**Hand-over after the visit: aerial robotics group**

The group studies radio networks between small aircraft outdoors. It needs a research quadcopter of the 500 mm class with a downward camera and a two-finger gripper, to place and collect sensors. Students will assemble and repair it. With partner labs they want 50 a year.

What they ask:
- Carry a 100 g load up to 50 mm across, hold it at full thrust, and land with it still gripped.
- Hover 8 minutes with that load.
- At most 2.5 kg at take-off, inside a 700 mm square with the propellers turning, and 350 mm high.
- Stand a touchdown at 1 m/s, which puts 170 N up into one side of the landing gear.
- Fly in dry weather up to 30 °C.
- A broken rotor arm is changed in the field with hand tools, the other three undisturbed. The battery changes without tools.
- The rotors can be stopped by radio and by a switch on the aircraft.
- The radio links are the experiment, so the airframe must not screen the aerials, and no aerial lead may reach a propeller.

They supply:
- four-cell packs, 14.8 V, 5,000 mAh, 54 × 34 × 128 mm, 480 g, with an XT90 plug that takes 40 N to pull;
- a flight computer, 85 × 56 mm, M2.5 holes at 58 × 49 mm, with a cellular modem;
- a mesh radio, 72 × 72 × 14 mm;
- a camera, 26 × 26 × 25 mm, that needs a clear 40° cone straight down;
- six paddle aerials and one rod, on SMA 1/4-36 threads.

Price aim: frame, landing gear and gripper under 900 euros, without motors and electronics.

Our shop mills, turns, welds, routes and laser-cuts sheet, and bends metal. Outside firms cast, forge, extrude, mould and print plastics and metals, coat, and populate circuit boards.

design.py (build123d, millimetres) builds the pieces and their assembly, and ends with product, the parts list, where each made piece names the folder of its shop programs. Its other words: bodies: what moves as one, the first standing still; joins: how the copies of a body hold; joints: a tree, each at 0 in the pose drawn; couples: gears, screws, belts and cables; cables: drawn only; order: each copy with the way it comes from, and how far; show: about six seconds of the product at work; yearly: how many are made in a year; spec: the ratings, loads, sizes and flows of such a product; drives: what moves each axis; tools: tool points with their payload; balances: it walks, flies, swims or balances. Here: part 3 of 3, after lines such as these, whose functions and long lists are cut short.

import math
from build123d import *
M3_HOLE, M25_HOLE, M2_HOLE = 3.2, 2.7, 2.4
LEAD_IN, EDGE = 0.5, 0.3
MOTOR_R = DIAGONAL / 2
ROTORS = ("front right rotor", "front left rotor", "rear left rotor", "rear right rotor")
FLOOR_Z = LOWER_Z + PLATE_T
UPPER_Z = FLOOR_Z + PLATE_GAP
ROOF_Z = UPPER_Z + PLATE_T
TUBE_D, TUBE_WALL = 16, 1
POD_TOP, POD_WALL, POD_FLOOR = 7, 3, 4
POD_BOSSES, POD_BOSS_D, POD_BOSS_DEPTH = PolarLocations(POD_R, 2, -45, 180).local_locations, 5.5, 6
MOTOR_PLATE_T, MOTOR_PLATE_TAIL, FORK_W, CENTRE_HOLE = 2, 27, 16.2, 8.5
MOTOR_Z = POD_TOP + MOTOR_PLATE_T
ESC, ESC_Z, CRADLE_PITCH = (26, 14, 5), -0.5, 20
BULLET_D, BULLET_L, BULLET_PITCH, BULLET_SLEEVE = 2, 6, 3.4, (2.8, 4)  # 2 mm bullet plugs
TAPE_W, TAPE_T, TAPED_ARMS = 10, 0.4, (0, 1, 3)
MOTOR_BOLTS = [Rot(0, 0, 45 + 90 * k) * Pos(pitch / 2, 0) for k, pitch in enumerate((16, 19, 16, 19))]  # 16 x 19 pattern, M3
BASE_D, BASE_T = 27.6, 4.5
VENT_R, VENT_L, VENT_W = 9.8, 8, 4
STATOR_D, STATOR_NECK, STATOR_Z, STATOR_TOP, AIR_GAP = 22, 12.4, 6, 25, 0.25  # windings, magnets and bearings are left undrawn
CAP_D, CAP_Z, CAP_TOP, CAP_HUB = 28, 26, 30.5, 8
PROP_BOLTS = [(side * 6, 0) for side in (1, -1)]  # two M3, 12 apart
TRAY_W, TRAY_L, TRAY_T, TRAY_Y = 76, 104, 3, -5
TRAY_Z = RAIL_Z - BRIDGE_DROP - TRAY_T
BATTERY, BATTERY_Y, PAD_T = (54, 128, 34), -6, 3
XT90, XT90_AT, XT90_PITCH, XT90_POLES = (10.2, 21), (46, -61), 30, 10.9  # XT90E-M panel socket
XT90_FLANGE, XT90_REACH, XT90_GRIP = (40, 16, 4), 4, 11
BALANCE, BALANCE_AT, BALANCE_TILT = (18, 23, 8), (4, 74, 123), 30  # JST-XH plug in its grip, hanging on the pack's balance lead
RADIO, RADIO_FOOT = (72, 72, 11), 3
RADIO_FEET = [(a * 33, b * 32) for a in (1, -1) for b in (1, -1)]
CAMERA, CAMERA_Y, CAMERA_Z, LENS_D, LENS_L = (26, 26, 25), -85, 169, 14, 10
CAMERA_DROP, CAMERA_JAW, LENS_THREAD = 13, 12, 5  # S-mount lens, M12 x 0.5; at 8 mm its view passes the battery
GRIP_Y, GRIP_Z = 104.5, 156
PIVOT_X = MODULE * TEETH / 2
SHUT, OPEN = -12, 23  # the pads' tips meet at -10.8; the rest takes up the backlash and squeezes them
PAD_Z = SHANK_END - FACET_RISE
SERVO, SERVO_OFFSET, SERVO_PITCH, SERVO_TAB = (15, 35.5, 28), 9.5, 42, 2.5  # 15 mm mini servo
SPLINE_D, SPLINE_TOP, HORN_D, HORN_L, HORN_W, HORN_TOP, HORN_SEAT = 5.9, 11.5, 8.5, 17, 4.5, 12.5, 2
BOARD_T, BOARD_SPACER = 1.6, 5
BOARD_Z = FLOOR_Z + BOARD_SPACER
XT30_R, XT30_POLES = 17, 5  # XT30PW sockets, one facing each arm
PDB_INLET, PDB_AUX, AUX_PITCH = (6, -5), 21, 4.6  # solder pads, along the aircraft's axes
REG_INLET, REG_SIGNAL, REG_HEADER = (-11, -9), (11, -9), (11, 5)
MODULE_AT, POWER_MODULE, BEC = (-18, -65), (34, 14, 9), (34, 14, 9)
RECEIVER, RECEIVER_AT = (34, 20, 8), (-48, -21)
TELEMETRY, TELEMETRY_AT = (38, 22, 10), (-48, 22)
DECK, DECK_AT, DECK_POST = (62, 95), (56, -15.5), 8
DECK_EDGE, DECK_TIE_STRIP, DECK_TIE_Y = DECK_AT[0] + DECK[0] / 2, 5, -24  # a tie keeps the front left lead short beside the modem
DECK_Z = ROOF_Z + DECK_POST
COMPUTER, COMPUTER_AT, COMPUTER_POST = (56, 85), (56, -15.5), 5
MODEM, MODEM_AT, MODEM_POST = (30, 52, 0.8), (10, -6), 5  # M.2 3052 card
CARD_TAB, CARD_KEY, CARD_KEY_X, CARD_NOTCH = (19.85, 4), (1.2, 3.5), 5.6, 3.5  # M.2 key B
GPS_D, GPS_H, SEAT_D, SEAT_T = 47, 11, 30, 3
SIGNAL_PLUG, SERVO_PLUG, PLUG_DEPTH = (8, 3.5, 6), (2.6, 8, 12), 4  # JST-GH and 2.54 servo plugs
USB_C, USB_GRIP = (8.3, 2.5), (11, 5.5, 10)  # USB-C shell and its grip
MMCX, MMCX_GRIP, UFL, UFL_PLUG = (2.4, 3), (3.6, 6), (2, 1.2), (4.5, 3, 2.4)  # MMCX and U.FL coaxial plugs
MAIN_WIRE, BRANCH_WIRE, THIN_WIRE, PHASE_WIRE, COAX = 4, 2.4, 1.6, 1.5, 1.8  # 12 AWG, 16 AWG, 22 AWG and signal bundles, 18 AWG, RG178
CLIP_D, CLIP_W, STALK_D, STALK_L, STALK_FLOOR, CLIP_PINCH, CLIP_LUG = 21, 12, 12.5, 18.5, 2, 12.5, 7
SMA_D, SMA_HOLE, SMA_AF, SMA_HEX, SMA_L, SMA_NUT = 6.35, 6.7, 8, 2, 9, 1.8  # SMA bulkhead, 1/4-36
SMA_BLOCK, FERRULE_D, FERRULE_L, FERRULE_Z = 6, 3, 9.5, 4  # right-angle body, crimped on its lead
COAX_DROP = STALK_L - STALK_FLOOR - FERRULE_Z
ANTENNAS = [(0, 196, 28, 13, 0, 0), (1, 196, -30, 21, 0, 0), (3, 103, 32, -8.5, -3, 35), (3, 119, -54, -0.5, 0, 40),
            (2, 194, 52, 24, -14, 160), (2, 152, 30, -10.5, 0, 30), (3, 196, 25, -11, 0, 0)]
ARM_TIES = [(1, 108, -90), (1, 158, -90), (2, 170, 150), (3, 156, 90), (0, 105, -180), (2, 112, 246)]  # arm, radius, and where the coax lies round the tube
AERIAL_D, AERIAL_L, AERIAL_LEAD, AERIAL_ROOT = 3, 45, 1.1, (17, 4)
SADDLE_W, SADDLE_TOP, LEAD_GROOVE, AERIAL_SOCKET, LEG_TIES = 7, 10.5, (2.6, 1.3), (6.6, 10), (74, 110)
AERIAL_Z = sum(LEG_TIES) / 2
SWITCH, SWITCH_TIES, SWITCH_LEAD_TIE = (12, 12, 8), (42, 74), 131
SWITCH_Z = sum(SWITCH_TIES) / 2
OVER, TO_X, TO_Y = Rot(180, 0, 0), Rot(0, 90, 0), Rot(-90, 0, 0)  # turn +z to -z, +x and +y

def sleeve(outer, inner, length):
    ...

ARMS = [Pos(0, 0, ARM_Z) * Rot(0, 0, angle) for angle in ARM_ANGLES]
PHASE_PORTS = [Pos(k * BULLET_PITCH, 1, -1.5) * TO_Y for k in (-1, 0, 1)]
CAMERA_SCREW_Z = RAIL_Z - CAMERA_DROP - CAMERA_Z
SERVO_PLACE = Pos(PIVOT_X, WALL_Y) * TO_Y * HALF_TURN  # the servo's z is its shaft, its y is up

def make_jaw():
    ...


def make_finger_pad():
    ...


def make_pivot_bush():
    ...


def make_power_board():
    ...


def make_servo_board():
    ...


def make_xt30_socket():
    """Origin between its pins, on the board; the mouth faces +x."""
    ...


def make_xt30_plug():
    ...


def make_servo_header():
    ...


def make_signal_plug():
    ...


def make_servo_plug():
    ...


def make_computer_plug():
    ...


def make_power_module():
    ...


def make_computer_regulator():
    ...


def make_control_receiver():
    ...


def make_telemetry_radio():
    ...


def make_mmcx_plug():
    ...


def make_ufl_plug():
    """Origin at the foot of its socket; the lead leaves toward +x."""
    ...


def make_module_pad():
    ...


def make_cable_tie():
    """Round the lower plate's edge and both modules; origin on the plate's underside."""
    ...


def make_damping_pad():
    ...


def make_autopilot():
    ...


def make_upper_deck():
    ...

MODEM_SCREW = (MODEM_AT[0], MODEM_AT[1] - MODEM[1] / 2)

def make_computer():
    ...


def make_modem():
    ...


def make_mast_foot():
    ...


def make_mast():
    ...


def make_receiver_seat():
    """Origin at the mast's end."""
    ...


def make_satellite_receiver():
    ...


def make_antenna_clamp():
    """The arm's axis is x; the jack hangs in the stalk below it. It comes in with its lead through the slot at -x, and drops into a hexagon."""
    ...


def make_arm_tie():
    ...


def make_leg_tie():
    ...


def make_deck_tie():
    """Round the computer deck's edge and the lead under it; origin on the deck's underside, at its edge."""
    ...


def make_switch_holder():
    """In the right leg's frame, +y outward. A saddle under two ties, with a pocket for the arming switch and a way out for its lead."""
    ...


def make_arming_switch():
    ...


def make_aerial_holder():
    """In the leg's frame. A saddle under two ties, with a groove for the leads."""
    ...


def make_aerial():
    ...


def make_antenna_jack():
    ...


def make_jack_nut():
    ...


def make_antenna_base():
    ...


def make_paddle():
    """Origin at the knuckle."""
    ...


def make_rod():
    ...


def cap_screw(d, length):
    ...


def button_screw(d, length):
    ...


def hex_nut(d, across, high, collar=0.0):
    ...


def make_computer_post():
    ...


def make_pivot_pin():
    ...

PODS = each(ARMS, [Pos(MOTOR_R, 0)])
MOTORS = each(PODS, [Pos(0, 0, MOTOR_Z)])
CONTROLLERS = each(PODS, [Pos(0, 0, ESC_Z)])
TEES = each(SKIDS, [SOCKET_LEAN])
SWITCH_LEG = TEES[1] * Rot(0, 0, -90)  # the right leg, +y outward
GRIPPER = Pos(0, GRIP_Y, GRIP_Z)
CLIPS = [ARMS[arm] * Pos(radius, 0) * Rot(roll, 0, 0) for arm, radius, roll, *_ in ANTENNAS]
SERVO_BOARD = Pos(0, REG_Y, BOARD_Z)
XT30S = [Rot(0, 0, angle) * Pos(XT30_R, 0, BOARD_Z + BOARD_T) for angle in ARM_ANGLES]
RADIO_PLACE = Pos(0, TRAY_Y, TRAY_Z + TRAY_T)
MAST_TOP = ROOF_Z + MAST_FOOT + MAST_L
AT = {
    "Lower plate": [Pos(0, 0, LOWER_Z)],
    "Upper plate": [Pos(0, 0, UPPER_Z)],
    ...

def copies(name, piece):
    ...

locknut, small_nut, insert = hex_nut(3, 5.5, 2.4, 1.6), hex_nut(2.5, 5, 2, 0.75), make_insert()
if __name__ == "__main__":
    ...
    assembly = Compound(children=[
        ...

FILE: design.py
        *copies("Pivot bush", make_pivot_bush()),  # Pivot bush
        *copies("Pivot pin", make_pivot_pin()),  # Pivot pin
        *copies("Jaw", make_jaw()),  # Jaw
        *copies("Jaw screw", button_screw(3, 16)),  # Jaw screw
        *copies("Jaw nut", locknut),  # Jaw nut
        *copies("Finger pad", make_finger_pad()),  # Finger pad
        *copies("Power board", make_power_board()),  # Power board
        *copies("Servo board", make_servo_board()),  # Servo board
        *copies("Board spacer", sleeve(6, M3_HOLE, BOARD_SPACER)),  # Board spacer
        *copies("Board screw", button_screw(3, 14)),  # Board screw
        *copies("Board nut", locknut),  # Board nut
        *copies("XT30 socket", make_xt30_socket()),  # XT30 socket
        *copies("XT30 plug", make_xt30_plug()),  # XT30 plug
        *copies("Servo header", make_servo_header()),  # Servo header
        *copies("Module pad", make_module_pad()),  # Module pad
        *copies("Power module", make_power_module()),  # Power module
        *copies("Computer regulator", make_computer_regulator()),  # Computer regulator
        *copies("Cable tie", make_cable_tie()),  # Cable tie
        *copies("Damping pad", make_damping_pad()),  # Damping pad
        *copies("Autopilot", make_autopilot()),  # Autopilot
        *copies("Control receiver", make_control_receiver()),  # Control receiver
        *copies("Aerial holder", make_aerial_holder()),  # Aerial holder
        *copies("Aerial", make_aerial()),  # Aerial
        *copies("Leg tie", make_leg_tie()),  # Leg tie
        *copies("Switch holder", make_switch_holder()),  # Switch holder
        *copies("Arming switch", make_arming_switch()),  # Arming switch
        *copies("Telemetry radio", make_telemetry_radio()),  # Telemetry radio
        *copies("Deck post", hex_nut(3, 5.5, DECK_POST)),  # Deck post
        *copies("Post screw", button_screw(3, 5)),  # Post screw
        *copies("Upper deck", make_upper_deck()),  # Upper deck
        *copies("Computer post", make_computer_post()),  # Computer post
        *copies("Computer", make_computer()),  # Computer
        *copies("Computer screw", button_screw(2.5, 5)),  # Computer screw
        *copies("Computer nut", small_nut),  # Computer nut
        *copies("Modem", make_modem()),  # Modem
        *copies("Modem screw", button_screw(3, 5)),  # Modem screw
        *copies("UFL plug", make_ufl_plug()),  # UFL plug
        *copies("MMCX plug", make_mmcx_plug()),  # MMCX plug
        *copies("Mast foot", make_mast_foot()),  # Mast foot
        *copies("Mast screw", button_screw(3, 10)),  # Mast screw
        *copies("Mast nut", locknut),  # Mast nut
        *copies("Mast", make_mast()),  # Mast
        *copies("Receiver seat", make_receiver_seat()),  # Receiver seat
        *copies("Satellite receiver", make_satellite_receiver()),  # Satellite receiver
        *copies("Signal plug", make_signal_plug()),  # Signal plug
        *copies("Computer plug", make_computer_plug()),  # Computer plug
        *copies("Servo plug", make_servo_plug()),  # Servo plug
        *copies("Antenna clamp", make_antenna_clamp()),  # Antenna clamp
        *copies("Arm tie", make_arm_tie()),  # Arm tie
        *copies("Deck tie", make_deck_tie()),  # Deck tie
        *copies("Clamp screw", cap_screw(2.5, 10)),  # Clamp screw
        *copies("Clamp nut", small_nut),  # Clamp nut
        *copies("Antenna jack", make_antenna_jack()),  # Antenna jack
        *copies("Jack nut", make_jack_nut()),  # Jack nut
        *copies("Paddle base", make_antenna_base()),  # Paddle base
        *copies("Paddle", make_paddle()),  # Paddle
        *copies("Rod base", make_antenna_base()),  # Rod base
        *copies("Rod", make_rod()),  # Rod
    ])


# ================================================================ cables
INSULATION = {"red": "#e2402f plastic", "black": "#15151a plastic", "white": "#eee9e2 plastic", "orange": "#e8802c plastic", "pink": "#e3b4bd plastic"}


def lead(d, colour, *corners):
    """A cable along straight runs, each corner rounded as widely as its runs allow."""
    points = [Vector(corner) for corner in corners]
    runs = [b - a for a, b in zip(points, points[1:])]
    need = [0, *(math.tan(math.radians(max(u.get_angle(v), 0.01)) / 2) for u, v in zip(runs, runs[1:])), 0]
    through = [(points[0], runs[0])]
    for k in range(1, len(runs)):
        back = need[k] * min(12 * d, runs[k - 1].length / (need[k - 1] + need[k]), runs[k].length / (need[k] + need[k + 1]))
        before, after = runs[k - 1].normalized(), runs[k].normalized()
        through += [(points[k] - before * back, before), (points[k] + after * back, after)]
    through.append((points[-1], runs[-1]))
    apart = [stop for stop, ahead in zip(through[1:], through[2:]) if (ahead[0] - stop[0]).length > 0.6 and (stop[0] - points[0]).length > 0.6]
    return {"d": d, "finish": INSULATION[colour],
            "through": [["frame", [round(v, 2) for v in point], [round(v, 3) for v in way.normalized()]] for point, way in [through[0], *apart, through[-1]]]}


def within(place, *points):
    return [(place * Pos(*point)).position for point in points]


def out_of(name, number, run):
    """From a plug's contacts, straight out past its back."""
    back = (SERVO_PLUG if name == "Servo plug" else SIGNAL_PLUG)[2] - PLUG_DEPTH
    return within(AT[name][number - 1], (0, 0, -PLUG_DEPTH), (0, 0, back - 1), (0, 0, back + run))


def into(name, number, run):
    return out_of(name, number, run)[::-1]


def from_jack(number, run):
    return within(CLIPS[number - 1], (-FERRULE_L, 0, -COAX_DROP), (-FERRULE_L - run, 0, -COAX_DROP))


def round_arm(arm, *stations):
    """Points beside an arm: radius, angle round the tube from below, distance from its axis."""
    return [(ARMS[arm] * Rot(angle, 0, 0) * Pos(radius, 0, -off)).position for radius, angle, off in stations]


def to_port(place, stand, run):
    return within(place, (0, 0, stand + run), (0, 0, stand))


def to_ufl(number, run):
    return to_port(AT["UFL plug"][number - 1] * Pos(0, 0, UFL_PLUG[2] / 2) * TO_X, UFL_PLUG[0], run)


def to_mmcx(number, run):
    return to_port(AT["MMCX plug"][number - 1], MMCX_GRIP[1], run)


POLARITY = ((1, "red"), (-1, "black"))
COPPER_Z = BOARD_Z + BOARD_T
MODULE_Z = FLOOR_Z + PAD_T + POWER_MODULE[2] / 2
BEC_Z = MODULE_Z + (POWER_MODULE[2] + BEC[2]) / 2
MODULE_END, MODULE_BACK = MODULE_AT[0] + POWER_MODULE[0] / 2, MODULE_AT[1] + POWER_MODULE[1] / 2
ESC_END, ESC_MIDDLE, LOFT_Z = MOTOR_R - ESC[0] / 2, ESC_Z + ESC[2] / 2, UPPER_Z - 3.5
SLACK = [(100 + 14 * k, 7 * (-1) ** k) for k in range(8)]  # the controller's leads snake in the arm, so that it lifts out of its pod
cables = []
for side, colour in POLARITY:
    pole = XT90_AT[1] + side * XT90_POLES / 2
    cables += [
        lead(MAIN_WIRE, "black", (BATTERY[0] / 2, 45, 141 + side * 2.2), (41, 35, 141 + side * 2.2), (XT90_AT[0], pole, 143 + side * 2.2), (XT90_AT[0], pole, TRAY_Z + TRAY_T - XT90_REACH - XT90_GRIP)),
        lead(MAIN_WIRE, colour, (XT90_AT[0], pole, TRAY_Z + TRAY_T + 7), (XT90_AT[0], pole, 196 - side * 2), (40.8 - side * 1.7, -25.3 + side * 2.1, 203 - side * 2),
             (40.4 - side * 1.8, -25.3 + side * 2.1, 241), (19 - side * 2, MODULE_AT[1] + side * 2.6, MODULE_Z), (MODULE_END, MODULE_AT[1] + side * 2.6, MODULE_Z)),
        lead(MAIN_WIRE, colour, (-8 + side * 2.5, MODULE_BACK, MODULE_Z), (-8 + side * 2.5, -49, MODULE_Z), (side * PDB_INLET[0], -28, 237),
             (side * PDB_INLET[0], PDB_INLET[1], 237), (side * PDB_INLET[0], PDB_INLET[1], COPPER_Z)),
        lead(THIN_WIRE, colour, (side * AUX_PITCH / 2, -PDB_AUX, COPPER_Z), (side * AUX_PITCH / 2, -PDB_AUX, 230.5), (-23 + side, -46 - side, 231),
             (-23 + side, -52, BEC_Z), (-23 + side, MODULE_AT[1] + BEC[1] / 2, BEC_Z)),
        lead(THIN_WIRE, colour, (side * AUX_PITCH / 2, PDB_AUX, COPPER_Z), (side * AUX_PITCH / 2, PDB_AUX, 232),
             *within(SERVO_BOARD * Pos(REG_INLET[0] + side * AUX_PITCH / 2, REG_INLET[1]), (0, 0, 10), (0, 0, BOARD_T))),
    ]
    cables.append(lead(THIN_WIRE, colour, (MODULE_END - BEC[0], -67 - side, BEC_Z), (-44 + side, -69 - side, BEC_Z), (-44 + side, -84, 246), (-32 + side, -72, 259 - side),
                       (-10, -68, 251 - side), (20, -76, 256 - side), *to_port(AT["Computer plug"][0] * Pos(side, 0), USB_GRIP[2], 10 + side)))
    for arm, socket in zip(ARMS, XT30S):  # plus is the XT30's pole at -y, as moulded on it
        y = -side * XT30_POLES / 2
        cables.append(lead(BRANCH_WIRE, colour, *within(socket, (20.5, y, 2.6), (28, y, 2.6)),
                           *within(arm, (58, y, -1.5), (86, y, -1.5), *[(x, y, z) for x, z in SLACK], (ESC_END - 22, y, ESC_MIDDLE), (ESC_END, y, ESC_MIDDLE))))
for k, (arm, pod) in enumerate(zip(ARMS, PODS)):
    start = out_of("Servo plug", k + 1, 10)
    x, y, _ = start[-1]
    cables.append(lead(THIN_WIRE, "white", *start, (x, y, LOFT_Z), (x * 1.1, -26, LOFT_Z) if k < 2 else (x * 2, 12, LOFT_Z),
                       *within(arm, (52, 0, 9), (61, 0, 3), (86, 0, 3), *[(x, 0, z) for x, z in SLACK], (ESC_END - 22, 0, ESC_MIDDLE), (ESC_END, 0, ESC_MIDDLE))))
    for phase, port in enumerate(PHASE_PORTS, -1):
        cables.append(lead(PHASE_WIRE, "black", *to_port(CONTROLLERS[k] * port, BULLET_SLEEVE[1], VENT_R - port.position.Y - BULLET_SLEEVE[1])[::-1],
                           *within(pod, (phase * 1.6, VENT_R, POD_TOP - 1), (phase * 1.6, VENT_R, MOTOR_Z + STATOR_Z))))

cables += [
    lead(THIN_WIRE, "red", (-28, MODULE_BACK, MODULE_Z), (-28, -46, MODULE_Z), (-17.5, -52, 234), (-17.5, -53.5, 272), *into("Signal plug", 1, 7)),
    lead(THIN_WIRE, "white", *out_of("Signal plug", 2, 6), (RECEIVER_AT[0] + 8, RECEIVER_AT[1], 270), (RECEIVER_AT[0] + 8, RECEIVER_AT[1], ROOF_Z + RECEIVER[2])),
    lead(THIN_WIRE, "red", *out_of("Signal plug", 3, 9), *into("Signal plug", 6, 14)),
    lead(THIN_WIRE, "black", *within(AT["Balance plug"][0], (0, BALANCE[1] / 2, 0), (0, BALANCE[1] / 2 + 12, 0)), (17, BATTERY_Y + BATTERY[1] / 2 - 2.5, 147)),
    lead(THIN_WIRE, "black", *out_of("Signal plug", 4, 7), (TELEMETRY_AT[0] + 8, TELEMETRY_AT[1], 272), (TELEMETRY_AT[0] + 8, TELEMETRY_AT[1], ROOF_Z + TELEMETRY[2])),
    lead(2.4, "black", *out_of("Signal plug", 5, 12), (8, 43, 289), (8, 43, MAST_TOP + SEAT_T)),
    lead(THIN_WIRE, "black", *within(SWITCH_LEG, (0, SADDLE_TOP + 3.5, SWITCH_Z + SWITCH[1] / 2), (0, SADDLE_TOP + 3.5, 77), (0, 9.15, 92), (0, 9.15, 172)),
         (-78, 0, 205), (-78, 0, 252), (-66, 0, 254), (-30, 3, 252), (-26, 8, 268), *into("Signal plug", 10, 7)),
    lead(2.4, "white", *out_of("Signal plug", 9, 10), (13, -84, 222), (13, -84, 262), (38, -86, 262), *into("Signal plug", 7, 25)),
    lead(2.4, "black", *within(RADIO_PLACE, (RADIO[0] / 2, 22, 8), (RADIO[0] / 2 + 10, 22, 8)), (74, 32, 166), (70, 34, 200), (77, 38, 214), (77, 42, 240), *into("Signal plug", 8, 14)),
    lead(THIN_WIRE, "white", *out_of("Servo plug", 5, 10), (0, -60, LOFT_Z), *within(SERVO_BOARD * Pos(*REG_SIGNAL), (0, 0, LOFT_Z - BOARD_Z), (0, 0, BOARD_T))),
    lead(1.4, "orange", *out_of("Servo plug", 6, 18), (PIVOT_X, 79, 200), *within(GRIPPER * SERVO_PLACE, (0, SERVO_OFFSET + SERVO[1] / 2 + 8, -18), (0, SERVO_OFFSET + SERVO[1] / 2, -18))),
    lead(COAX, "pink", *from_jack(1, 4), *round_arm(0, (178.5, -30, 10.5), (178, -90, 10.5), (174, -150, 13), (158, -180, 22), (134, -180, 20),
                                                     (112, -180, 9), (105, -180, 9), (99, -180, 9), (86, -180, 21)), (-36, -40, 256), (-24, -42, 267), *to_ufl(1, 22)),
    # The left arms' leads cross beside the deck: the front one takes a rear socket, from which its loop cannot reach the blades
    lead(COAX, "pink", *from_jack(2, 4), *round_arm(1, (174, -62, 10.5), (166, -90, 9), (104, -90, 9), (98, -40, 14)), (88, -57, 215),
         *[(DECK_EDGE - 2.25, DECK_TIE_Y + y, DECK_Z - 1) for y in (-6, -2, 2, 6)], (94, -11.5, 252), *to_ufl(3, 10.5)),
    lead(COAX, "black", *from_jack(3, 5.5), *within(ARMS[3], (88, 6.6, -30)), (-62, 45, 184), *to_mmcx(2, 9)),
    lead(COAX, "black", *from_jack(4, 6), *within(ARMS[3], (104, -16, -34)), (-62, 46, 178), (-53, 10, 172), (-55, -12, 174), *to_mmcx(1, 9)),
    lead(COAX, "black", *from_jack(5, 4), *round_arm(2, (177, 110, 12), (174, 150, 9), (166, 150, 9), (159, 175, 12.5), (140, 200, 12.5), (121, 240, 9.2), (112, 240, 9), (102, 240, 9)),
         (92, 30, 238), *to_ufl(4, 7)),
    lead(COAX, "black", *from_jack(6, 4), *round_arm(2, (132, -15, 11.5), (125, -65, 11.5), (118, -108, 9), (106, -108, 9), (98, -80, 22)), (90, -6, 226), *to_ufl(2, 6)),
    lead(COAX, "black", *from_jack(7, 4), *round_arm(3, (173, 60, 10.5), (163, 90, 9), (149, 90, 9), (138, 130, 10.5), (127, 170, 12.3), (98, 180, 12.3), (90, 180, 21)),
         *to_mmcx(3, 8)),
]
for n, side in enumerate((1, -1)):  # each aerial's lead: along the saddle's groove, up the leg, and under the upper plate to the receiver
    x, groove, under = side * 0.65, SADDLE_TOP - LEAD_GROOVE[1] / 2, UPPER_Z - 1 - 1.3 * n
    tail = to_ufl(5 + n, 7)
    cables.append(lead(AERIAL_LEAD, "black", *within(TEES[0], (x, AERIAL_ROOT[0], AERIAL_Z + side * AERIAL_ROOT[1]),
                                                     (x, groove, AERIAL_Z + side * (AERIAL_ROOT[1] + groove - AERIAL_ROOT[0])), (x, groove, 172)),
                       (77, 4 + x, 200), (77, -6 + x, 232), (52, -6 + x, 232), (38, -6 + x, under), (tail[0].X, tail[0].Y, under), *tail))


# ================================================================ order of assembly
def named(name, numbers=None):
    return [f"{name}-{n}" for n in numbers or range(1, len(AT[name]) + 1)]


def heading(place, way):
    return [round(v, 4) for v in (place * Pos(*way)).position - place.position]


def put(name, *numbers, way=(0, 0, 1), travel=20, group=None, also=()):
    """One step for each copy; way is in the piece's own frame. With group, the copy comes as the first of that group."""
    return [{"put": [f"@{group} {n}"] if group else [f"{part}-{n}" for part in (name, *also)], "from": heading(AT[name][n - 1], way), "travel": travel}
            for n in numbers or range(1, len(AT[name]) + 1)]


def aside(group, name, n, *steps):
    return [{"group": f"{group} {n}", "steps": [{"put": [f"{name}-{n}"]}, *(step for several in steps for step in several)]}]


def share(n, count):
    """The numbers of the n-th set of so many copies."""
    return range(count * (n - 1) + 1, count * n + 1)


DOWN, BACK, FRONT = (0, 0, -1), (0, 1, 0), (0, -1, 0)
order = [{"put": ["Lower plate-1"]}, *put("Edge strip", travel=6)]
for n in (1, 2):
    order += aside("brace", "Leg brace", n, put("Brace insert", *share(n, 4), *share(n + 4, 2)))
order += put("Leg brace", group="brace") + put("Leg socket", way=DOWN) + put("Socket screw", travel=14)
order += aside("power board", "Power board", 1, put("XT30 socket")) + aside("servo board", "Servo board", 1, put("Servo header"))
order += put("Board spacer", 1, 2, 3, 4) + put("Power board", group="power board") + put("Board screw", 1, 2, 3, 4) + put("Board nut", 1, 2, 3, 4)
for n in range(1, 5):
    order += aside("hanger", "Rail hanger", n, put("Hanger insert", *share(n, 2)), put("Grommet", n))
for n in range(1, 4):
    order += aside("bridge", "Rail bridge", n, put("Bridge insert", *share(n, 2)))
order += aside("rails", "Rail", 1, put("Rail bridge", 1, way=FRONT, travel=50, group="bridge"), put("Rail", 2, travel=220),
               put("Rail bridge", 2, way=BACK, travel=130, group="bridge"), put("Rail hanger", 1, 3, way=FRONT, travel=40, group="hanger"),
               put("Rail hanger", 2, 4, way=BACK, travel=110, group="hanger"), put("Rail bridge", 3, way=BACK, travel=55, group="bridge"),
               put("Bridge screw", travel=22), put("Bridge nut", travel=8))
order += put("Rail", 1, way=BACK, travel=40, group="rails") + put("Hanger screw")
order += put("Board spacer", 5, 6) + put("Servo board", group="servo board") + put("Board screw", 5, 6) + put("Board nut", 5, 6, travel=8)
order += put("Module pad") + put("Power module") + put("Computer regulator") + [{"put": ["Cable tie-1"], "in_place": "tied"}]
order += aside("roof", "Upper plate", 1, put("Deck post"), put("Post screw", 1, 2, 3, 4), put("Mast foot"), put("Mast screw"), put("Mast nut"))
order += put("Upper plate", group="roof", travel=30) + put("Brace screw")
for n, clip in enumerate(CLIPS, 1):
    lift = STALK_L - STALK_FLOOR - TUBE_D / 2 + SMA_HEX + LEAD_IN
    order += aside("antenna clamp", "Antenna clamp", n, [{"put": [f"Antenna jack-{n}"], "path": [heading(clip, (0, 0, lift)), heading(clip, (-CLIP_W - 4, 0, 0))]}], put("Jack nut", n, way=DOWN))
# Each arm is finished on the bench. Its screws are drawn up with the root clamp and the motor's plate lying on one flat jig, so that the motor stands upright;
# the controller's leads are threaded through the tube with their plugs on, and nothing is soldered in the pod
for n in range(1, 5):
    order += aside("motor", "Motor plate", n, put("Motor base", n, also=["Motor bell"]), put("Motor screw", *share(n, 4)), put("Lead grommet", n, way=DOWN), put("Heat pad", *share(n, 2), way=DOWN))
    order += aside("pod cover", "Mount cover", n, put("Pod insert", *share(n, 2)))
    steps = put("Root clamp", n, n + 4) + put("Root screw", *share(n, 2), travel=28) + put("Root nut", *share(n, 2), travel=14)
    for number, (arm, radius, *_) in sorted(enumerate(ANTENNAS, 1), key=lambda antenna: antenna[1][1]):
        if arm == n - 1:
            steps += put("Antenna clamp", number, way=(1, 0, 0), travel=MOTOR_R - radius, group="antenna clamp")
            steps += put("Clamp screw", number, travel=12) + put("Clamp nut", number, travel=6)
    order += aside("arm", "Arm", n, steps, put("Motor mount", n), put("Motor plate", n, group="motor"), put("Speed controller", n, way=DOWN), put("Phase plug", *share(n, 3), travel=7),
                   put("Mount cover", n, way=DOWN, travel=15, group="pod cover"), put("Pod screw", *share(n, 2)), put("Nose screw", *share(n, 2)))
for n in range(1, 5):
    order += put("Arm", n, travel=35, group="arm") + put("Frame screw", *share(n, 4), travel=45) + put("Frame nut", *share(n, 4), travel=9)
order += put("XT30 plug", way=(1, 0, 0), travel=8)
for n in (1, 2):
    ends = share(n, 2)
    order += aside("leg", "Tee", n, put("Skid", n, travel=140), put("Stop ring", *ends, travel=95), put("Skid sleeve", *ends, travel=95),
                   put("Stop ring", *(end + 4 for end in ends)), put("Skid cap", *ends), put("Leg", n, travel=25),
                   put("Leg screw", *share(n + 1, 2)), put("Leg nut", *share(n + 1, 2)))
order += put("Tee", way=DOWN, travel=30, group="leg") + put("Leg screw", 1, 2, travel=18) + put("Leg nut", 1, 2, travel=10)
order += [{"put": [tape], "in_place": "wound"} for tape in named("Pod tape") + named("Leg tape")]
order += aside("switch", "Switch holder", 1, put("Arming switch")) + put("Switch holder", way=BACK, group="switch")
order += aside("aerials", "Aerial holder", 1, put("Aerial", travel=12)) + put("Aerial holder", way=BACK, group="aerials") + [{"put": [tie], "in_place": "tied"} for tie in named("Leg tie")]
order += put("Damping pad") + put("Autopilot") + put("Control receiver") + put("Telemetry radio")
order += aside("deck", "Upper deck", 1, put("Computer post"), put("Computer nut")) + put("Upper deck", group="deck") + put("Post screw", 5, 6, 7, 8)
order += put("Computer") + put("Computer screw") + [{"put": ["Modem-1"], "path": [[0, -CARD_TAB[1] - EDGE, 0], [0, 0, 15]]}] + put("Modem screw")
order += put("Mast") + put("Receiver seat") + put("Satellite receiver")
for n, lever, bush in ((1, "Drive lever", []), (2, "Follower lever", put("Pivot bush", way=DOWN))):
    order += aside("jaw", "Jaw", n, put("Finger pad", *share(n, 2)))
    order += aside(lever.lower(), lever, 1, bush, put("Jaw", n, way=DOWN, travel=40, group="jaw"), put("Jaw screw", *share(n, 2)), put("Jaw nut", *share(n, 2)))
order += aside("gripper", "Gripper housing", 1, put("Gripper insert"), put("Pivot pin", travel=25),
               put("Servo case", way=DOWN, also=["Servo output"]), put("Servo screw"), put("Servo horn"), put("Drive lever", way=BACK, group="drive lever"), put("Horn screw"),
               put("Follower lever", way=FRONT, group="follower lever"), put("Gripper cover", way=BACK), put("Gripper screw", 1, 2, 3, 4))
order += put("Gripper housing", way=DOWN, travel=40, group="gripper") + put("Gripper screw", 5, 6)
order += aside("tray", "Battery tray", 1, put("Mesh radio"), put("Radio screw", 1, 2, 3, 4))
order += put("Battery tray", way=DOWN, travel=30, group="tray") + put("Tray screw") + put("Battery stop", way=DOWN) + put("Stop screw") + put("Battery pad", way=DOWN)
# The battery's socket hangs on the power module's leads, down through the lined window
order += [{"put": ["Battery socket-1"], "path": [[0, 0, XT90_REACH + 1], [25, 0, 0]]}] + put("Radio screw", 5, 6)
order += aside("camera", "Camera", 1, put("Camera lens", way=DOWN), put("Signal plug", 9))
order += put("Camera bracket", way=FRONT) + put("Camera spacer", way=BACK, travel=15) + put("Camera", way=FRONT, travel=35, group="camera") + put("Camera screw", travel=38)
order += put("Signal plug", *range(1, 9), 10, travel=6) + put("Computer plug", travel=6) + put("Servo plug", travel=6) + put("UFL plug", travel=6) + put("MMCX plug", travel=6)
order += put("Paddle base", way=DOWN, travel=10, also=["Paddle"]) + put("Rod base", way=DOWN, travel=10, also=["Rod"])
order += [{"put": [tie], "in_place": "tied"} for tie in named("Arm tie") + named("Deck tie")]
order += put("Battery", way=DOWN, travel=40) + put("Balance plug", way=FRONT) + [{"put": [strap], "in_place": "tied"} for strap in named("Battery strap")] + put("Battery plug", way=DOWN, travel=12)
order += put("Propeller CCW") + put("Propeller CW") + put("Propeller disc") + put("Propeller screw")


# ================================================================ the product
def made(name, material, finish, **more):
    return {name: {"folder": name.lower().replace(" ", "_"), "material": material, "finish": finish, **more}}


def unit(name, what, finish, grams, material="ABS", **more):
    return {name: {"bought": what, "finish": finish, "material": material, "grams": grams, **more}}


def standard(what, finish, *names):
    return {name: {"bought": what, "finish": finish} for name in names}


def tapped(d, pitch, spots, mouth, end):
    return [{"male": False, "d": d, "pitch": pitch, "from": [x, y, mouth], "to": [x, y, end]} for x, y in spots]


def joined(many, few, how, numbers=None, onto=None):
    """Shares the copies of one piece evenly among those of another."""
    a, b = named(many, numbers), named(few, onto)
    return [[copy, b[k * len(b) // len(a)], how] for k, copy in enumerate(a)]


LAMINATE, NYLON, ALUMINIUM = "phenolic laminate", "PA12", "aluminium 6061-T6"
CARBON, BLUE, BLACK, GREY, ANODISED, DARK_STEEL = "#34343c plastic", "#9fd6e8 plastic", "#17171a plastic", "#42434c plastic", "#26252e anodised", "blackened steel"
SMA_PITCH = 25.4 / 36
BOLT_SPOTS = [(bolt.position.X, bolt.position.Y) for bolt in MOTOR_BOLTS]
SERVO_NAME = "digital mini servo 6 V, 2 N m and 3 A at stall, metal gears and case, programmable torque limit set to 0.5 N m"
MOTOR_NAME = "brushless outrunner motor 2216, 920 rpm/V, 14.8 V 20 A, balanced"
PADDLE_NAME, ROD_NAME = "paddle antenna with knuckle, SMA", "dipole antenna 915 MHz with knuckle, SMA"
ANTENNA_THREAD = tapped(SMA_D, SMA_PITCH, [(0, 0)], 0, -6)

pieces = {
    **made("Lower plate", LAMINATE, CARBON), **made("Upper plate", LAMINATE, CARBON), **made("Upper deck", LAMINATE, CARBON), **made("Battery tray", LAMINATE, CARBON),
    **made("Arm", LAMINATE, CARBON), **made("Leg", LAMINATE, CARBON), **made("Skid", LAMINATE, CARBON), **made("Rail", LAMINATE, CARBON), **made("Mast", LAMINATE, CARBON),
    **made("Root clamp", NYLON, BLUE), **made("Motor mount", NYLON, BLUE), **made("Mount cover", NYLON, BLUE),
    **made("Leg socket", NYLON, BLACK), **made("Tee", NYLON, BLACK), **made("Rail hanger", NYLON, BLACK), **made("Rail bridge", NYLON, BLACK),
    **made("Camera bracket", NYLON, BLACK), **made("Antenna clamp", NYLON, BLACK), **made("Mast foot", NYLON, BLACK), **made("Receiver seat", NYLON, BLACK),
    **made("Leg brace", NYLON, BLACK), **made("Battery stop", NYLON, BLACK), **made("Aerial holder", NYLON, BLACK), **made("Switch holder", NYLON, BLACK),
    **made("Gripper housing", NYLON, BLACK), **made("Gripper cover", NYLON, BLACK), **made("Drive lever", NYLON, BLACK), **made("Follower lever", NYLON, BLACK),
    **made("Jaw", NYLON, "#1e2030 plastic"), **made("Pivot bush", "phosphor bronze", "bronze"),
    **made("Motor plate", ALUMINIUM, ANODISED, threads=tapped(2.5, 0.45, [(boss.position.X, boss.position.Y) for boss in POD_BOSSES], 0, MOTOR_PLATE_T)),
    **made("Heat pad", "silicone", "grey rubber"),  # filled, tacky gap-pad sheet
    **made("Propeller disc", ALUMINIUM, ANODISED), **made("Camera spacer", ALUMINIUM, "aluminium"),
    **made("Skid sleeve", "foam", "black foam"), **made("Stop ring", "rubber EPDM", "#e0457b rubber"), **made("Finger pad", "rubber NBR", "black rubber"),
    **made("Battery pad", "foam", "black foam"), **made("Module pad", "foam", "black foam"), **made("Damping pad", "foam", "grey foam"),
    **made("Power board", "FR4", "black plastic"), **made("Servo board", "FR4", "green plastic"),
    **unit("Motor base", MOTOR_NAME, ANODISED, 34, ALUMINIUM, threads=tapped(3, 0.5, BOLT_SPOTS, 0, BASE_T)),
    **unit("Motor bell", MOTOR_NAME, "#34323f paint", 31, "mild steel S235", threads=tapped(3, 0.5, PROP_BOLTS, CAP_TOP, CAP_Z)),
    **unit("Phase plug", "bullet plug 2 mm, 25 A, in heat-shrink sleeve", BLACK, 0.3, "brass C360"),
    **unit("Lead grommet", "oval silicone grommet 8 x 4, slit", "black rubber", 0.1, "silicone"),
    **unit("Edge strip", "rubber edge strip, U-section for 2 mm plate", "black rubber", 0.5, "rubber"),
    **unit("Propeller CCW", "propeller 10 x 4.5 inch, anticlockwise", "#262e55 plastic", 13, "PA6-GF30"),
    **unit("Propeller CW", "propeller 10 x 4.5 inch, clockwise", "#262e55 plastic", 13, "PA6-GF30"),
    **unit("Pod tape", "self-adhesive insulating tape 10 mm", BLACK, 0.4, "PVC", flexible=True),
    **unit("Leg tape", "self-adhesive insulating tape 19 mm", "#5a5a62 plastic", 0.4, "PVC", flexible=True),
    **unit("Speed controller", "brushless speed controller 4S 20 A, 30 A peak, with heat spreader and 2 mm bullet sockets", BLACK, 8),
    **unit("Skid cap", "rubber end cap for 16 mm tube", "#55565c rubber", 1.4, "rubber"), **unit("Grommet", "rubber grommet 10 x 15 x 7", "black rubber", 1.6, "rubber"),
    **unit("Battery", "lithium-polymer battery 4S 14.8 V 5000 mAh 30 C, with balance lead", "#d5d9de plastic", 480),
    **unit("Battery strap", "hook-and-loop strap 20 x 250", "black fabric", 4, "fabric", flexible=True),
    **unit("Battery socket", "XT90E-M panel connector 90 A", "#e0a030 plastic", 10, "PA6", threads=tapped(2.5, 0.45, [(0, side * XT90_PITCH / 2) for side in (1, -1)], 0, 4)),
    **unit("Balance plug", "JST-XH 5-pin balance plug with grip", "#cfcbc8 plastic", 2, "PA6"),
    **unit("Battery plug", "XT90 plug 90 A", "#e0a030 plastic", 7, "PA6"),
    **unit("XT30 socket", "XT30PW-F board connector 30 A", "#e0a030 plastic", 1.5, "PA6"), **unit("XT30 plug", "XT30U-M plug 30 A", "#e0a030 plastic", 1, "PA6"),
    **unit("Servo header", "3-pin header 2.54, right-angle, shrouded", BLACK, 0.5, "PA6"), **unit("Servo plug", "3-pin servo plug 2.54, keyed", BLACK, 0.4, "PA6"),
    **unit("Signal plug", "JST-GH plug", "#eeeae0 plastic", 0.2, "PA6"), **unit("Computer plug", "USB-C plug 5 V 5 A", BLACK, 1.5, "PVC"),
    **unit("Power module", "power module 4S 90 A with current sensor and 5 V 3 A output", "#e8564a plastic", 20),
    **unit("Computer regulator", "step-down regulator module 14.8 V to 5 V 5 A", "#f08a5a plastic", 12),
    **unit("Cable tie", "cable tie 3.5 x 100", BLACK, 0.4, "PA6", flexible=True), **unit("Arm tie", "cable tie 3.5 x 80", BLACK, 0.3, "PA6", flexible=True),
    **unit("Deck tie", "cable tie 3.5 x 80", BLACK, 0.3, "PA6", flexible=True), **unit("Arming switch", "push-button arming switch with lamp and lead", "#c8322b plastic", 4),
    **unit("Leg tie", "cable tie 3.5 x 80", BLACK, 0.3, "PA6", flexible=True), **unit("Aerial", "sleeve dipole aerial 2.4 GHz, 3 x 45, on a 400 mm lead", BLACK, 1, "PVC"),
    **unit("UFL plug", "U.FL coaxial plug", "brass", 0.1, "brass C260"), **unit("MMCX plug", "MMCX coaxial plug, straight, with boot", BLACK, 0.6, "brass C360"),
    **unit("Autopilot", "autopilot 5 V with gyroscopes, accelerometers and barometer", "#8a8c94 plastic", 38),
    **unit("Control receiver", "radio control receiver 2.4 GHz 5 V with two U.FL sockets", BLACK, 7), **unit("Telemetry radio", "telemetry radio 915 MHz 5 V with MMCX socket", BLACK, 15),
    **unit("Satellite receiver", "satellite receiver 5 V with compass and buzzer", "#2a2b34 plastic", 30),
    **unit("Computer", "flight computer 85 x 56, 5 V 15 W: compute module on a carrier with JST-GH ports, M.2 key B socket, its 3.3 V 3 A supply and SIM holder", "#6c7566 plastic", 60, "FR4",
           threads=tapped(3, 0.5, [MODEM_SCREW], BOARD_T + MODEM_POST, BOARD_T)),
    **unit("Modem", "cellular modem card M.2 3052 key B, 3.3 V, with four U.FL sockets and heat sink", "aluminium", 20, "FR4"),
    **unit("Mesh radio", "mesh radio 5 V 4 W with two MMCX sockets", "#2e3029 paint", 55, ALUMINIUM, threads=tapped(2.5, 0.45, RADIO_FEET, 0, 6)),
    **unit("Camera", "camera module 26 x 26, 5 V, S-mount", "#b9b9bd paint", 24, ALUMINIUM,
           threads=[*tapped(12, 0.5, [(0, 0)], 0, LENS_THREAD + 3), {"male": False, "d": 3, "pitch": 0.5, "from": [CAMERA[0] / 2, 0, CAMERA_SCREW_Z], "to": [CAMERA[0] / 2 - 8, 0, CAMERA_SCREW_Z]}]),
    **unit("Camera lens", "S-mount lens M12, 8 mm", "#1c1e30 paint", 4, ALUMINIUM, threads=[{"male": True, "d": 12, "pitch": 0.5, "from": [0, 0, 0], "to": [0, 0, LENS_THREAD]}]),
    **unit("Servo case", SERVO_NAME, ANODISED, 38, ALUMINIUM),
    **unit("Servo output", SERVO_NAME, "steel", 2, "steel C45", threads=tapped(2.5, 0.45, [(0, 0)], SPLINE_TOP, SPLINE_TOP - 6)),
    **unit("Servo horn", "servo horn, two arms, 25-tooth spline", "aluminium", 0.7, ALUMINIUM),
    **unit("Antenna jack", "SMA bulkhead jack, right-angle, crimped on RG178", "nickel", 4, "brass C360", threads=[{"male": True, "d": SMA_D, "pitch": SMA_PITCH, "from": [0, 0, 0], "to": [0, 0, -SMA_L]}]),
    **unit("Jack nut", "SMA nut 1/4-36, black nickel", DARK_STEEL, 0.4, "brass C360", threads=tapped(SMA_D, SMA_PITCH, [(0, 0)], 0, -SMA_NUT)),
    **unit("Paddle base", PADDLE_NAME, GREY, 3, threads=ANTENNA_THREAD), **unit("Paddle", PADDLE_NAME, GREY, 10),
    **unit("Rod base", ROD_NAME, GREY, 3, threads=ANTENNA_THREAD), **unit("Rod", ROD_NAME, "#23253a plastic", 7),
    **unit("Board spacer", "nylon spacer 6 x 3.2 x 5", "white plastic", 0.1, "PA6"),
    **unit("Computer post", "hexagon standoff M2.5 x 5, male and female", "brass", 0.8, "brass C360",
           threads=[*tapped(2.5, 0.45, [(0, 0)], COMPUTER_POST, 1), {"male": True, "d": 2.5, "pitch": 0.45, "from": [0, 0, 0], "to": [0, 0, -5]}]),
    **unit("Deck post", "hexagon standoff M3 x 8", "aluminium", 0.4, ALUMINIUM, threads=tapped(3, 0.5, [(0, 0)], 0, DECK_POST)),
    **standard("ISO4762 M3x38", DARK_STEEL, "Frame screw"), **standard("ISO4762 M3x35", "stainless steel", "Camera screw"),
    **standard("ISO4762 M3x20", DARK_STEEL, "Bridge screw"), **standard("ISO4762 M3x16", DARK_STEEL, "Root screw"),
    **standard("ISO4762 M3x14", DARK_STEEL, "Leg screw"), **standard("ISO4762 M3x12", DARK_STEEL, "Socket screw"),
    **standard("ISO4762 M2.5x10", DARK_STEEL, "Clamp screw"), **standard("ISO4762 M2.5x8", "stainless steel", "Horn screw"),
    **standard("ISO7380 M3x16", "stainless steel", "Jaw screw"), **standard("ISO7380 M3x14", DARK_STEEL, "Board screw", "Pod screw"),
    **standard("ISO7380 M3x12", DARK_STEEL, "Propeller screw"), **standard("ISO7380 M3x10", DARK_STEEL, "Mast screw"),
    **standard("ISO7380 M3x8", DARK_STEEL, "Brace screw", "Gripper screw", "Tray screw"), **standard("ISO7380 M3x6", DARK_STEEL, "Hanger screw", "Motor screw"),
    **standard("ISO7380 M3x5", "stainless steel", "Post screw", "Modem screw"), **standard("ISO7380 M2.5x5", "stainless steel", "Computer screw"),
    **standard("ISO7380 M2.5x6", "stainless steel", "Radio screw"), **standard("ISO7380 M2.5x16", DARK_STEEL, "Nose screw"),
    **standard("ISO10642 M3x10", DARK_STEEL, "Stop screw"), **standard("TAPPING 2.2x9.5", "stainless steel", "Servo screw"),
    **standard("ISO10511 M3", DARK_STEEL, "Frame nut", "Root nut", "Leg nut", "Bridge nut", "Jaw nut", "Board nut", "Mast nut"),
    **standard("ISO10511 M2.5", DARK_STEEL, "Computer nut", "Clamp nut"), **standard("ISO2338 3x16", "steel", "Pivot pin"),
    **standard("INSERT M3x5", "brass", "Pod insert", "Brace insert", "Hanger insert", "Bridge insert", "Gripper insert"),
}

bodies = {"frame": ["Lower plate-1"]}
for n, rotor in enumerate(ROTORS, 1):
    bodies[rotor] = [f"Motor bell-{n}", f"Propeller {'CCW' if n % 2 else 'CW'}-{(n + 1) // 2}", f"Propeller disc-{n}", *named("Propeller screw", share(n, 2))]
for n, finger, own in ((1, "driven finger", ["Drive lever-1", "Servo output-1", "Servo horn-1", "Horn screw-1"]), (2, "following finger", ["Follower lever-1", "Pivot bush-1"])):
    bodies[finger] = [*own, f"Jaw-{n}", *named("Finger pad", share(n, 2)), *named("Jaw screw", share(n, 2)), *named("Jaw nut", share(n, 2))]

# Every screw in a metal thread without a locknut is set with thread-locking compound
joins = [
    # Clamped by screws
    *joined("Root clamp", "Arm", "clamp", range(1, 5)), *joined("Root clamp", "Arm", "clamp", range(5, 9)), *joined("Motor mount", "Arm", "clamp"), *joined("Mount cover", "Arm", "clamp"),
    *joined("Leg socket", "Leg", "clamp"), *joined("Tee", "Leg", "clamp"), *joined("Tee", "Skid", "clamp"),
    *joined("Rail bridge", "Rail", "clamp", onto=[1]), *joined("Rail bridge", "Rail", "clamp", onto=[2]), ["Camera bracket-1", "Rail-1", "clamp"],
    *[[f"Antenna clamp-{n}", f"Arm-{arm + 1}", "clamp"] for n, (arm, *_) in enumerate(ANTENNAS, 1)],
    # Pressed, each against a shoulder or between two faces
    ["Pivot pin-1", "Gripper housing-1", "press"], ["Pivot bush-1", "Follower lever-1", "press"],
    # The horn sits on a spline, drawn round, under its screw
    ["Servo horn-1", "Servo output-1", "press"],
    # Knurled inserts are melted in
    *joined("Pod insert", "Mount cover", "press"), *joined("Hanger insert", "Rail hanger", "press"), *joined("Bridge insert", "Rail bridge", "press"), *joined("Gripper insert", "Gripper housing", "press"),
    *joined("Brace insert", "Leg brace", "press", range(1, 9)), *joined("Brace insert", "Leg brace", "press", range(9, 13)),
    # Soft pieces, stretched on or squeezed in
    *joined("Skid sleeve", "Skid", "press"), *joined("Stop ring", "Skid", "press", range(1, 5)), *joined("Stop ring", "Skid", "press", range(5, 9)), *joined("Skid cap", "Skid", "press"),
    *joined("Grommet", "Rail", "press"), *joined("Lead grommet", "Motor base", "press"),
    # Plugs hold by their latches and sprung contacts, which are left undrawn
    ["Battery plug-1", "Battery socket-1", "press"], *joined("XT30 plug", "XT30 socket", "press"), ["Computer plug-1", "Computer-1", "press"],
    *joined("Signal plug", "Autopilot", "press", range(1, 6)), *joined("Signal plug", "Computer", "press", range(6, 9)), ["Signal plug-9", "Camera-1", "press"], ["Signal plug-10", "Autopilot-1", "press"],
    *joined("Servo plug", "Autopilot", "press", range(1, 6)), ["Servo plug-6", "Servo header-1", "press"], *joined("Phase plug", "Speed controller", "press"), ["Modem-1", "Computer-1", "press"],
    *joined("UFL plug", "Modem", "press", range(1, 5)), *joined("UFL plug", "Control receiver", "press", (5, 6)),
    *joined("MMCX plug", "Mesh radio", "press", (1, 2)), ["MMCX plug-3", "Telemetry radio-1", "press"],
    *joined("XT30 socket", "Power board", "solder"), ["Servo header-1", "Servo board-1", "solder"],
    # Bonded
    ["Arming switch-1", "Switch holder-1", "glue"], *joined("Aerial", "Aerial holder", "glue"), *joined("Finger pad", "Jaw", "glue"),
    ["Mast-1", "Mast foot-1", "glue"], ["Receiver seat-1", "Mast-1", "glue"], ["Edge strip-1", "Lower plate-1", "glue"],
    # Self-adhesive, or on double-sided tape that peels off for service
    *joined("Pod tape", "Motor mount", "glue", onto=[arm + 1 for arm in TAPED_ARMS]), *joined("Leg tape", "Leg", "glue", onto=[2]), ["Battery pad-1", "Battery tray-1", "glue"],
    ["Module pad-1", "Lower plate-1", "glue"], ["Power module-1", "Module pad-1", "glue"], ["Computer regulator-1", "Power module-1", "glue"],
    *joined("Damping pad", "Upper plate", "glue"), *joined("Damping pad", "Autopilot", "glue"),
    ["Control receiver-1", "Upper plate-1", "glue"], ["Telemetry radio-1", "Upper plate-1", "glue"], ["Satellite receiver-1", "Receiver seat-1", "glue"],
    # The straps close by hook and loop and the ties by their ratchets; each is drawn as a closed band
    *joined("Battery strap", "Battery", "tie"), *joined("Battery strap", "Battery tray", "tie"), ["Cable tie-1", "Computer regulator-1", "tie"], ["Cable tie-1", "Lower plate-1", "tie"],
    *[[f"Arm tie-{n}", f"Arm-{arm + 1}", "tie"] for n, (arm, *_) in enumerate(ARM_TIES, 1)], *joined("Leg tie", "Leg", "tie"),
    *joined("Leg tie", "Aerial holder", "tie", (1, 2)), *joined("Leg tie", "Switch holder", "tie", (3, 4)),
    [f"Arm tie-{len(ARM_TIES) + 1}", "Leg-2", "tie"], ["Deck tie-1", "Upper deck-1", "tie"],
]

product = {
    "name": "Research quadcopter with camera and gripper",
    "yearly": 50,
    "pieces": pieces,
    "bodies": bodies,
    "joins": joins,
    "joints": [
        # The antennas' knuckles fold by hand and stay by friction, and the balance plug swings on its lead; all stand fixed
        *[{"name": rotor, "type": "hinge", "on": "frame", "moves": rotor, "at": list(motor.position), "axis": [0, 0, -1 if k % 2 else 1]} for k, (rotor, motor) in enumerate(zip(ROTORS, MOTORS))],
        {"name": "driven finger", "type": "hinge", "on": "frame", "moves": "driven finger", "at": [PIVOT_X, GRIP_Y, GRIP_Z], "axis": [0, -1, 0], "range": [SHUT, OPEN]},
        {"name": "following finger", "type": "hinge", "on": "frame", "moves": "following finger", "at": [-PIVOT_X, GRIP_Y, GRIP_Z], "axis": [0, -1, 0], "range": [-OPEN, -SHUT]},
    ],
    "couples": [{"follows": "following finger", "drive": "driven finger", "ratio": -1, "between": ["Follower lever-1", "Drive lever-1"]}],
    "drives": [
        # 920 rpm/V is 0.0104 N m an ampere in the winding: hover takes 0.085 N m; 13 A steadily, 20 A at most
        *[{"joint": rotor, "by": [f"Motor base-{n}", f"Motor bell-{n}"], "rated": 0.13, "peak": 0.2, "speed": 9500 * 6} for n, rotor in enumerate(ROTORS, 1)],
        # The servo's torque limit sets the grip: stopped by the load it gives 0.5 N m, and takes 0.75 A, which makes 1.1 W in its winding
        # Each jaw presses with 4.2 N or more; at a friction of 0.6 they hold 5 N on a block and 3.5 N on a round load wide open, where full thrust asks 2.4 N
        {"joint": "driven finger", "by": ["Servo case-1", "Servo output-1"], "rated": 0.5, "peak": 0.5, "speed": 70},
    ],
    "tools": [{"on": "Jaw-1", "at": [0, GRIP_Y, GRIP_Z + PAD_Z], "payload_kg": 0.1}],
    "balances": True,
    # Rails
    #   14.8 V, 22 A in hover, 72 A in bursts of full thrust and 83 A at most: battery, XT90 (the isolator), power module, 12 AWG pair, power board
    #   14.8 V, 17.5 A to each rotor: 30 A fuse, XT30, 16 AWG pair inside the arm, speed controller in the pod, three bullet plugs, phase leads up through the motor's plate
    #   5 V, 3 A: power module to the autopilot, which feeds the satellite receiver, control receiver and telemetry radio through their plugs
    #   5 V, 5 A: 3 A fuse, computer regulator, USB-C plug, computer, which feeds camera and mesh radio through their plugs
    #   3.3 V, 3 A: the computer's own supply, to the modem in its M.2 socket
    #   6 V, 0.75 A: 2 A fuse, servo board, 1 A resettable fuse (it opens on a stall of 3 A, should the torque limit be lost), servo lead round the tail
    # Signals
    #   autopilot outputs 1 to 4 to the speed controllers, output 5 through the servo board to the servo; serial lead to the computer
    #   coax: front and rear left paddles to the modem, rear right paddles to the mesh radio, rod to the telemetry radio, the leg's two aerials to the control receiver
    #   each signal, servo and balance lead has several cores, its return among them, and is drawn as one cable
    # Stopping: the arming switch on the right leg and the radio's kill channel cut all five outputs
    # The pack has no cut-out, which would drop the aircraft: the power module reports its voltage, and at 14 V the autopilot sounds the buzzer and lands
    "cables": cables,
    "order": order,
    "show": [
        {"move": {"driven finger": OPEN, **{rotor: 360 for rotor in ROTORS}}, "seconds": 1.5},
        {"move": {"driven finger": SHUT, **{rotor: 1440 for rotor in ROTORS}}, "seconds": 1.5, "steady": True},
        {"move": {rotor: 2880 for rotor in ROTORS}, "seconds": 1.5, "steady": True},
        {"move": {"driven finger": OPEN, **{rotor: 3960 for rotor in ROTORS}}, "seconds": 1.5, "steady": True},
    ],
    "spec": {
        "grams": 2100,
        "volts": 14.8,
        "loads": [
            {"on": "Motor bell-1", "newtons": 13, "way": [0, 0, 1]},  # full thrust
            {"on": "Tee-1", "newtons": 170, "way": [0, 0, 1]},  # touching down at 1 m/s: 50 MPa in the plates, 36 in the leg
            {"on": "Battery socket-1", "newtons": 40, "way": [0, 0, -1]},  # pulling the plug
            {"joint": "driven finger", "newton_metres": 2},  # the servo at stall, without its limit
        ],
    },
}
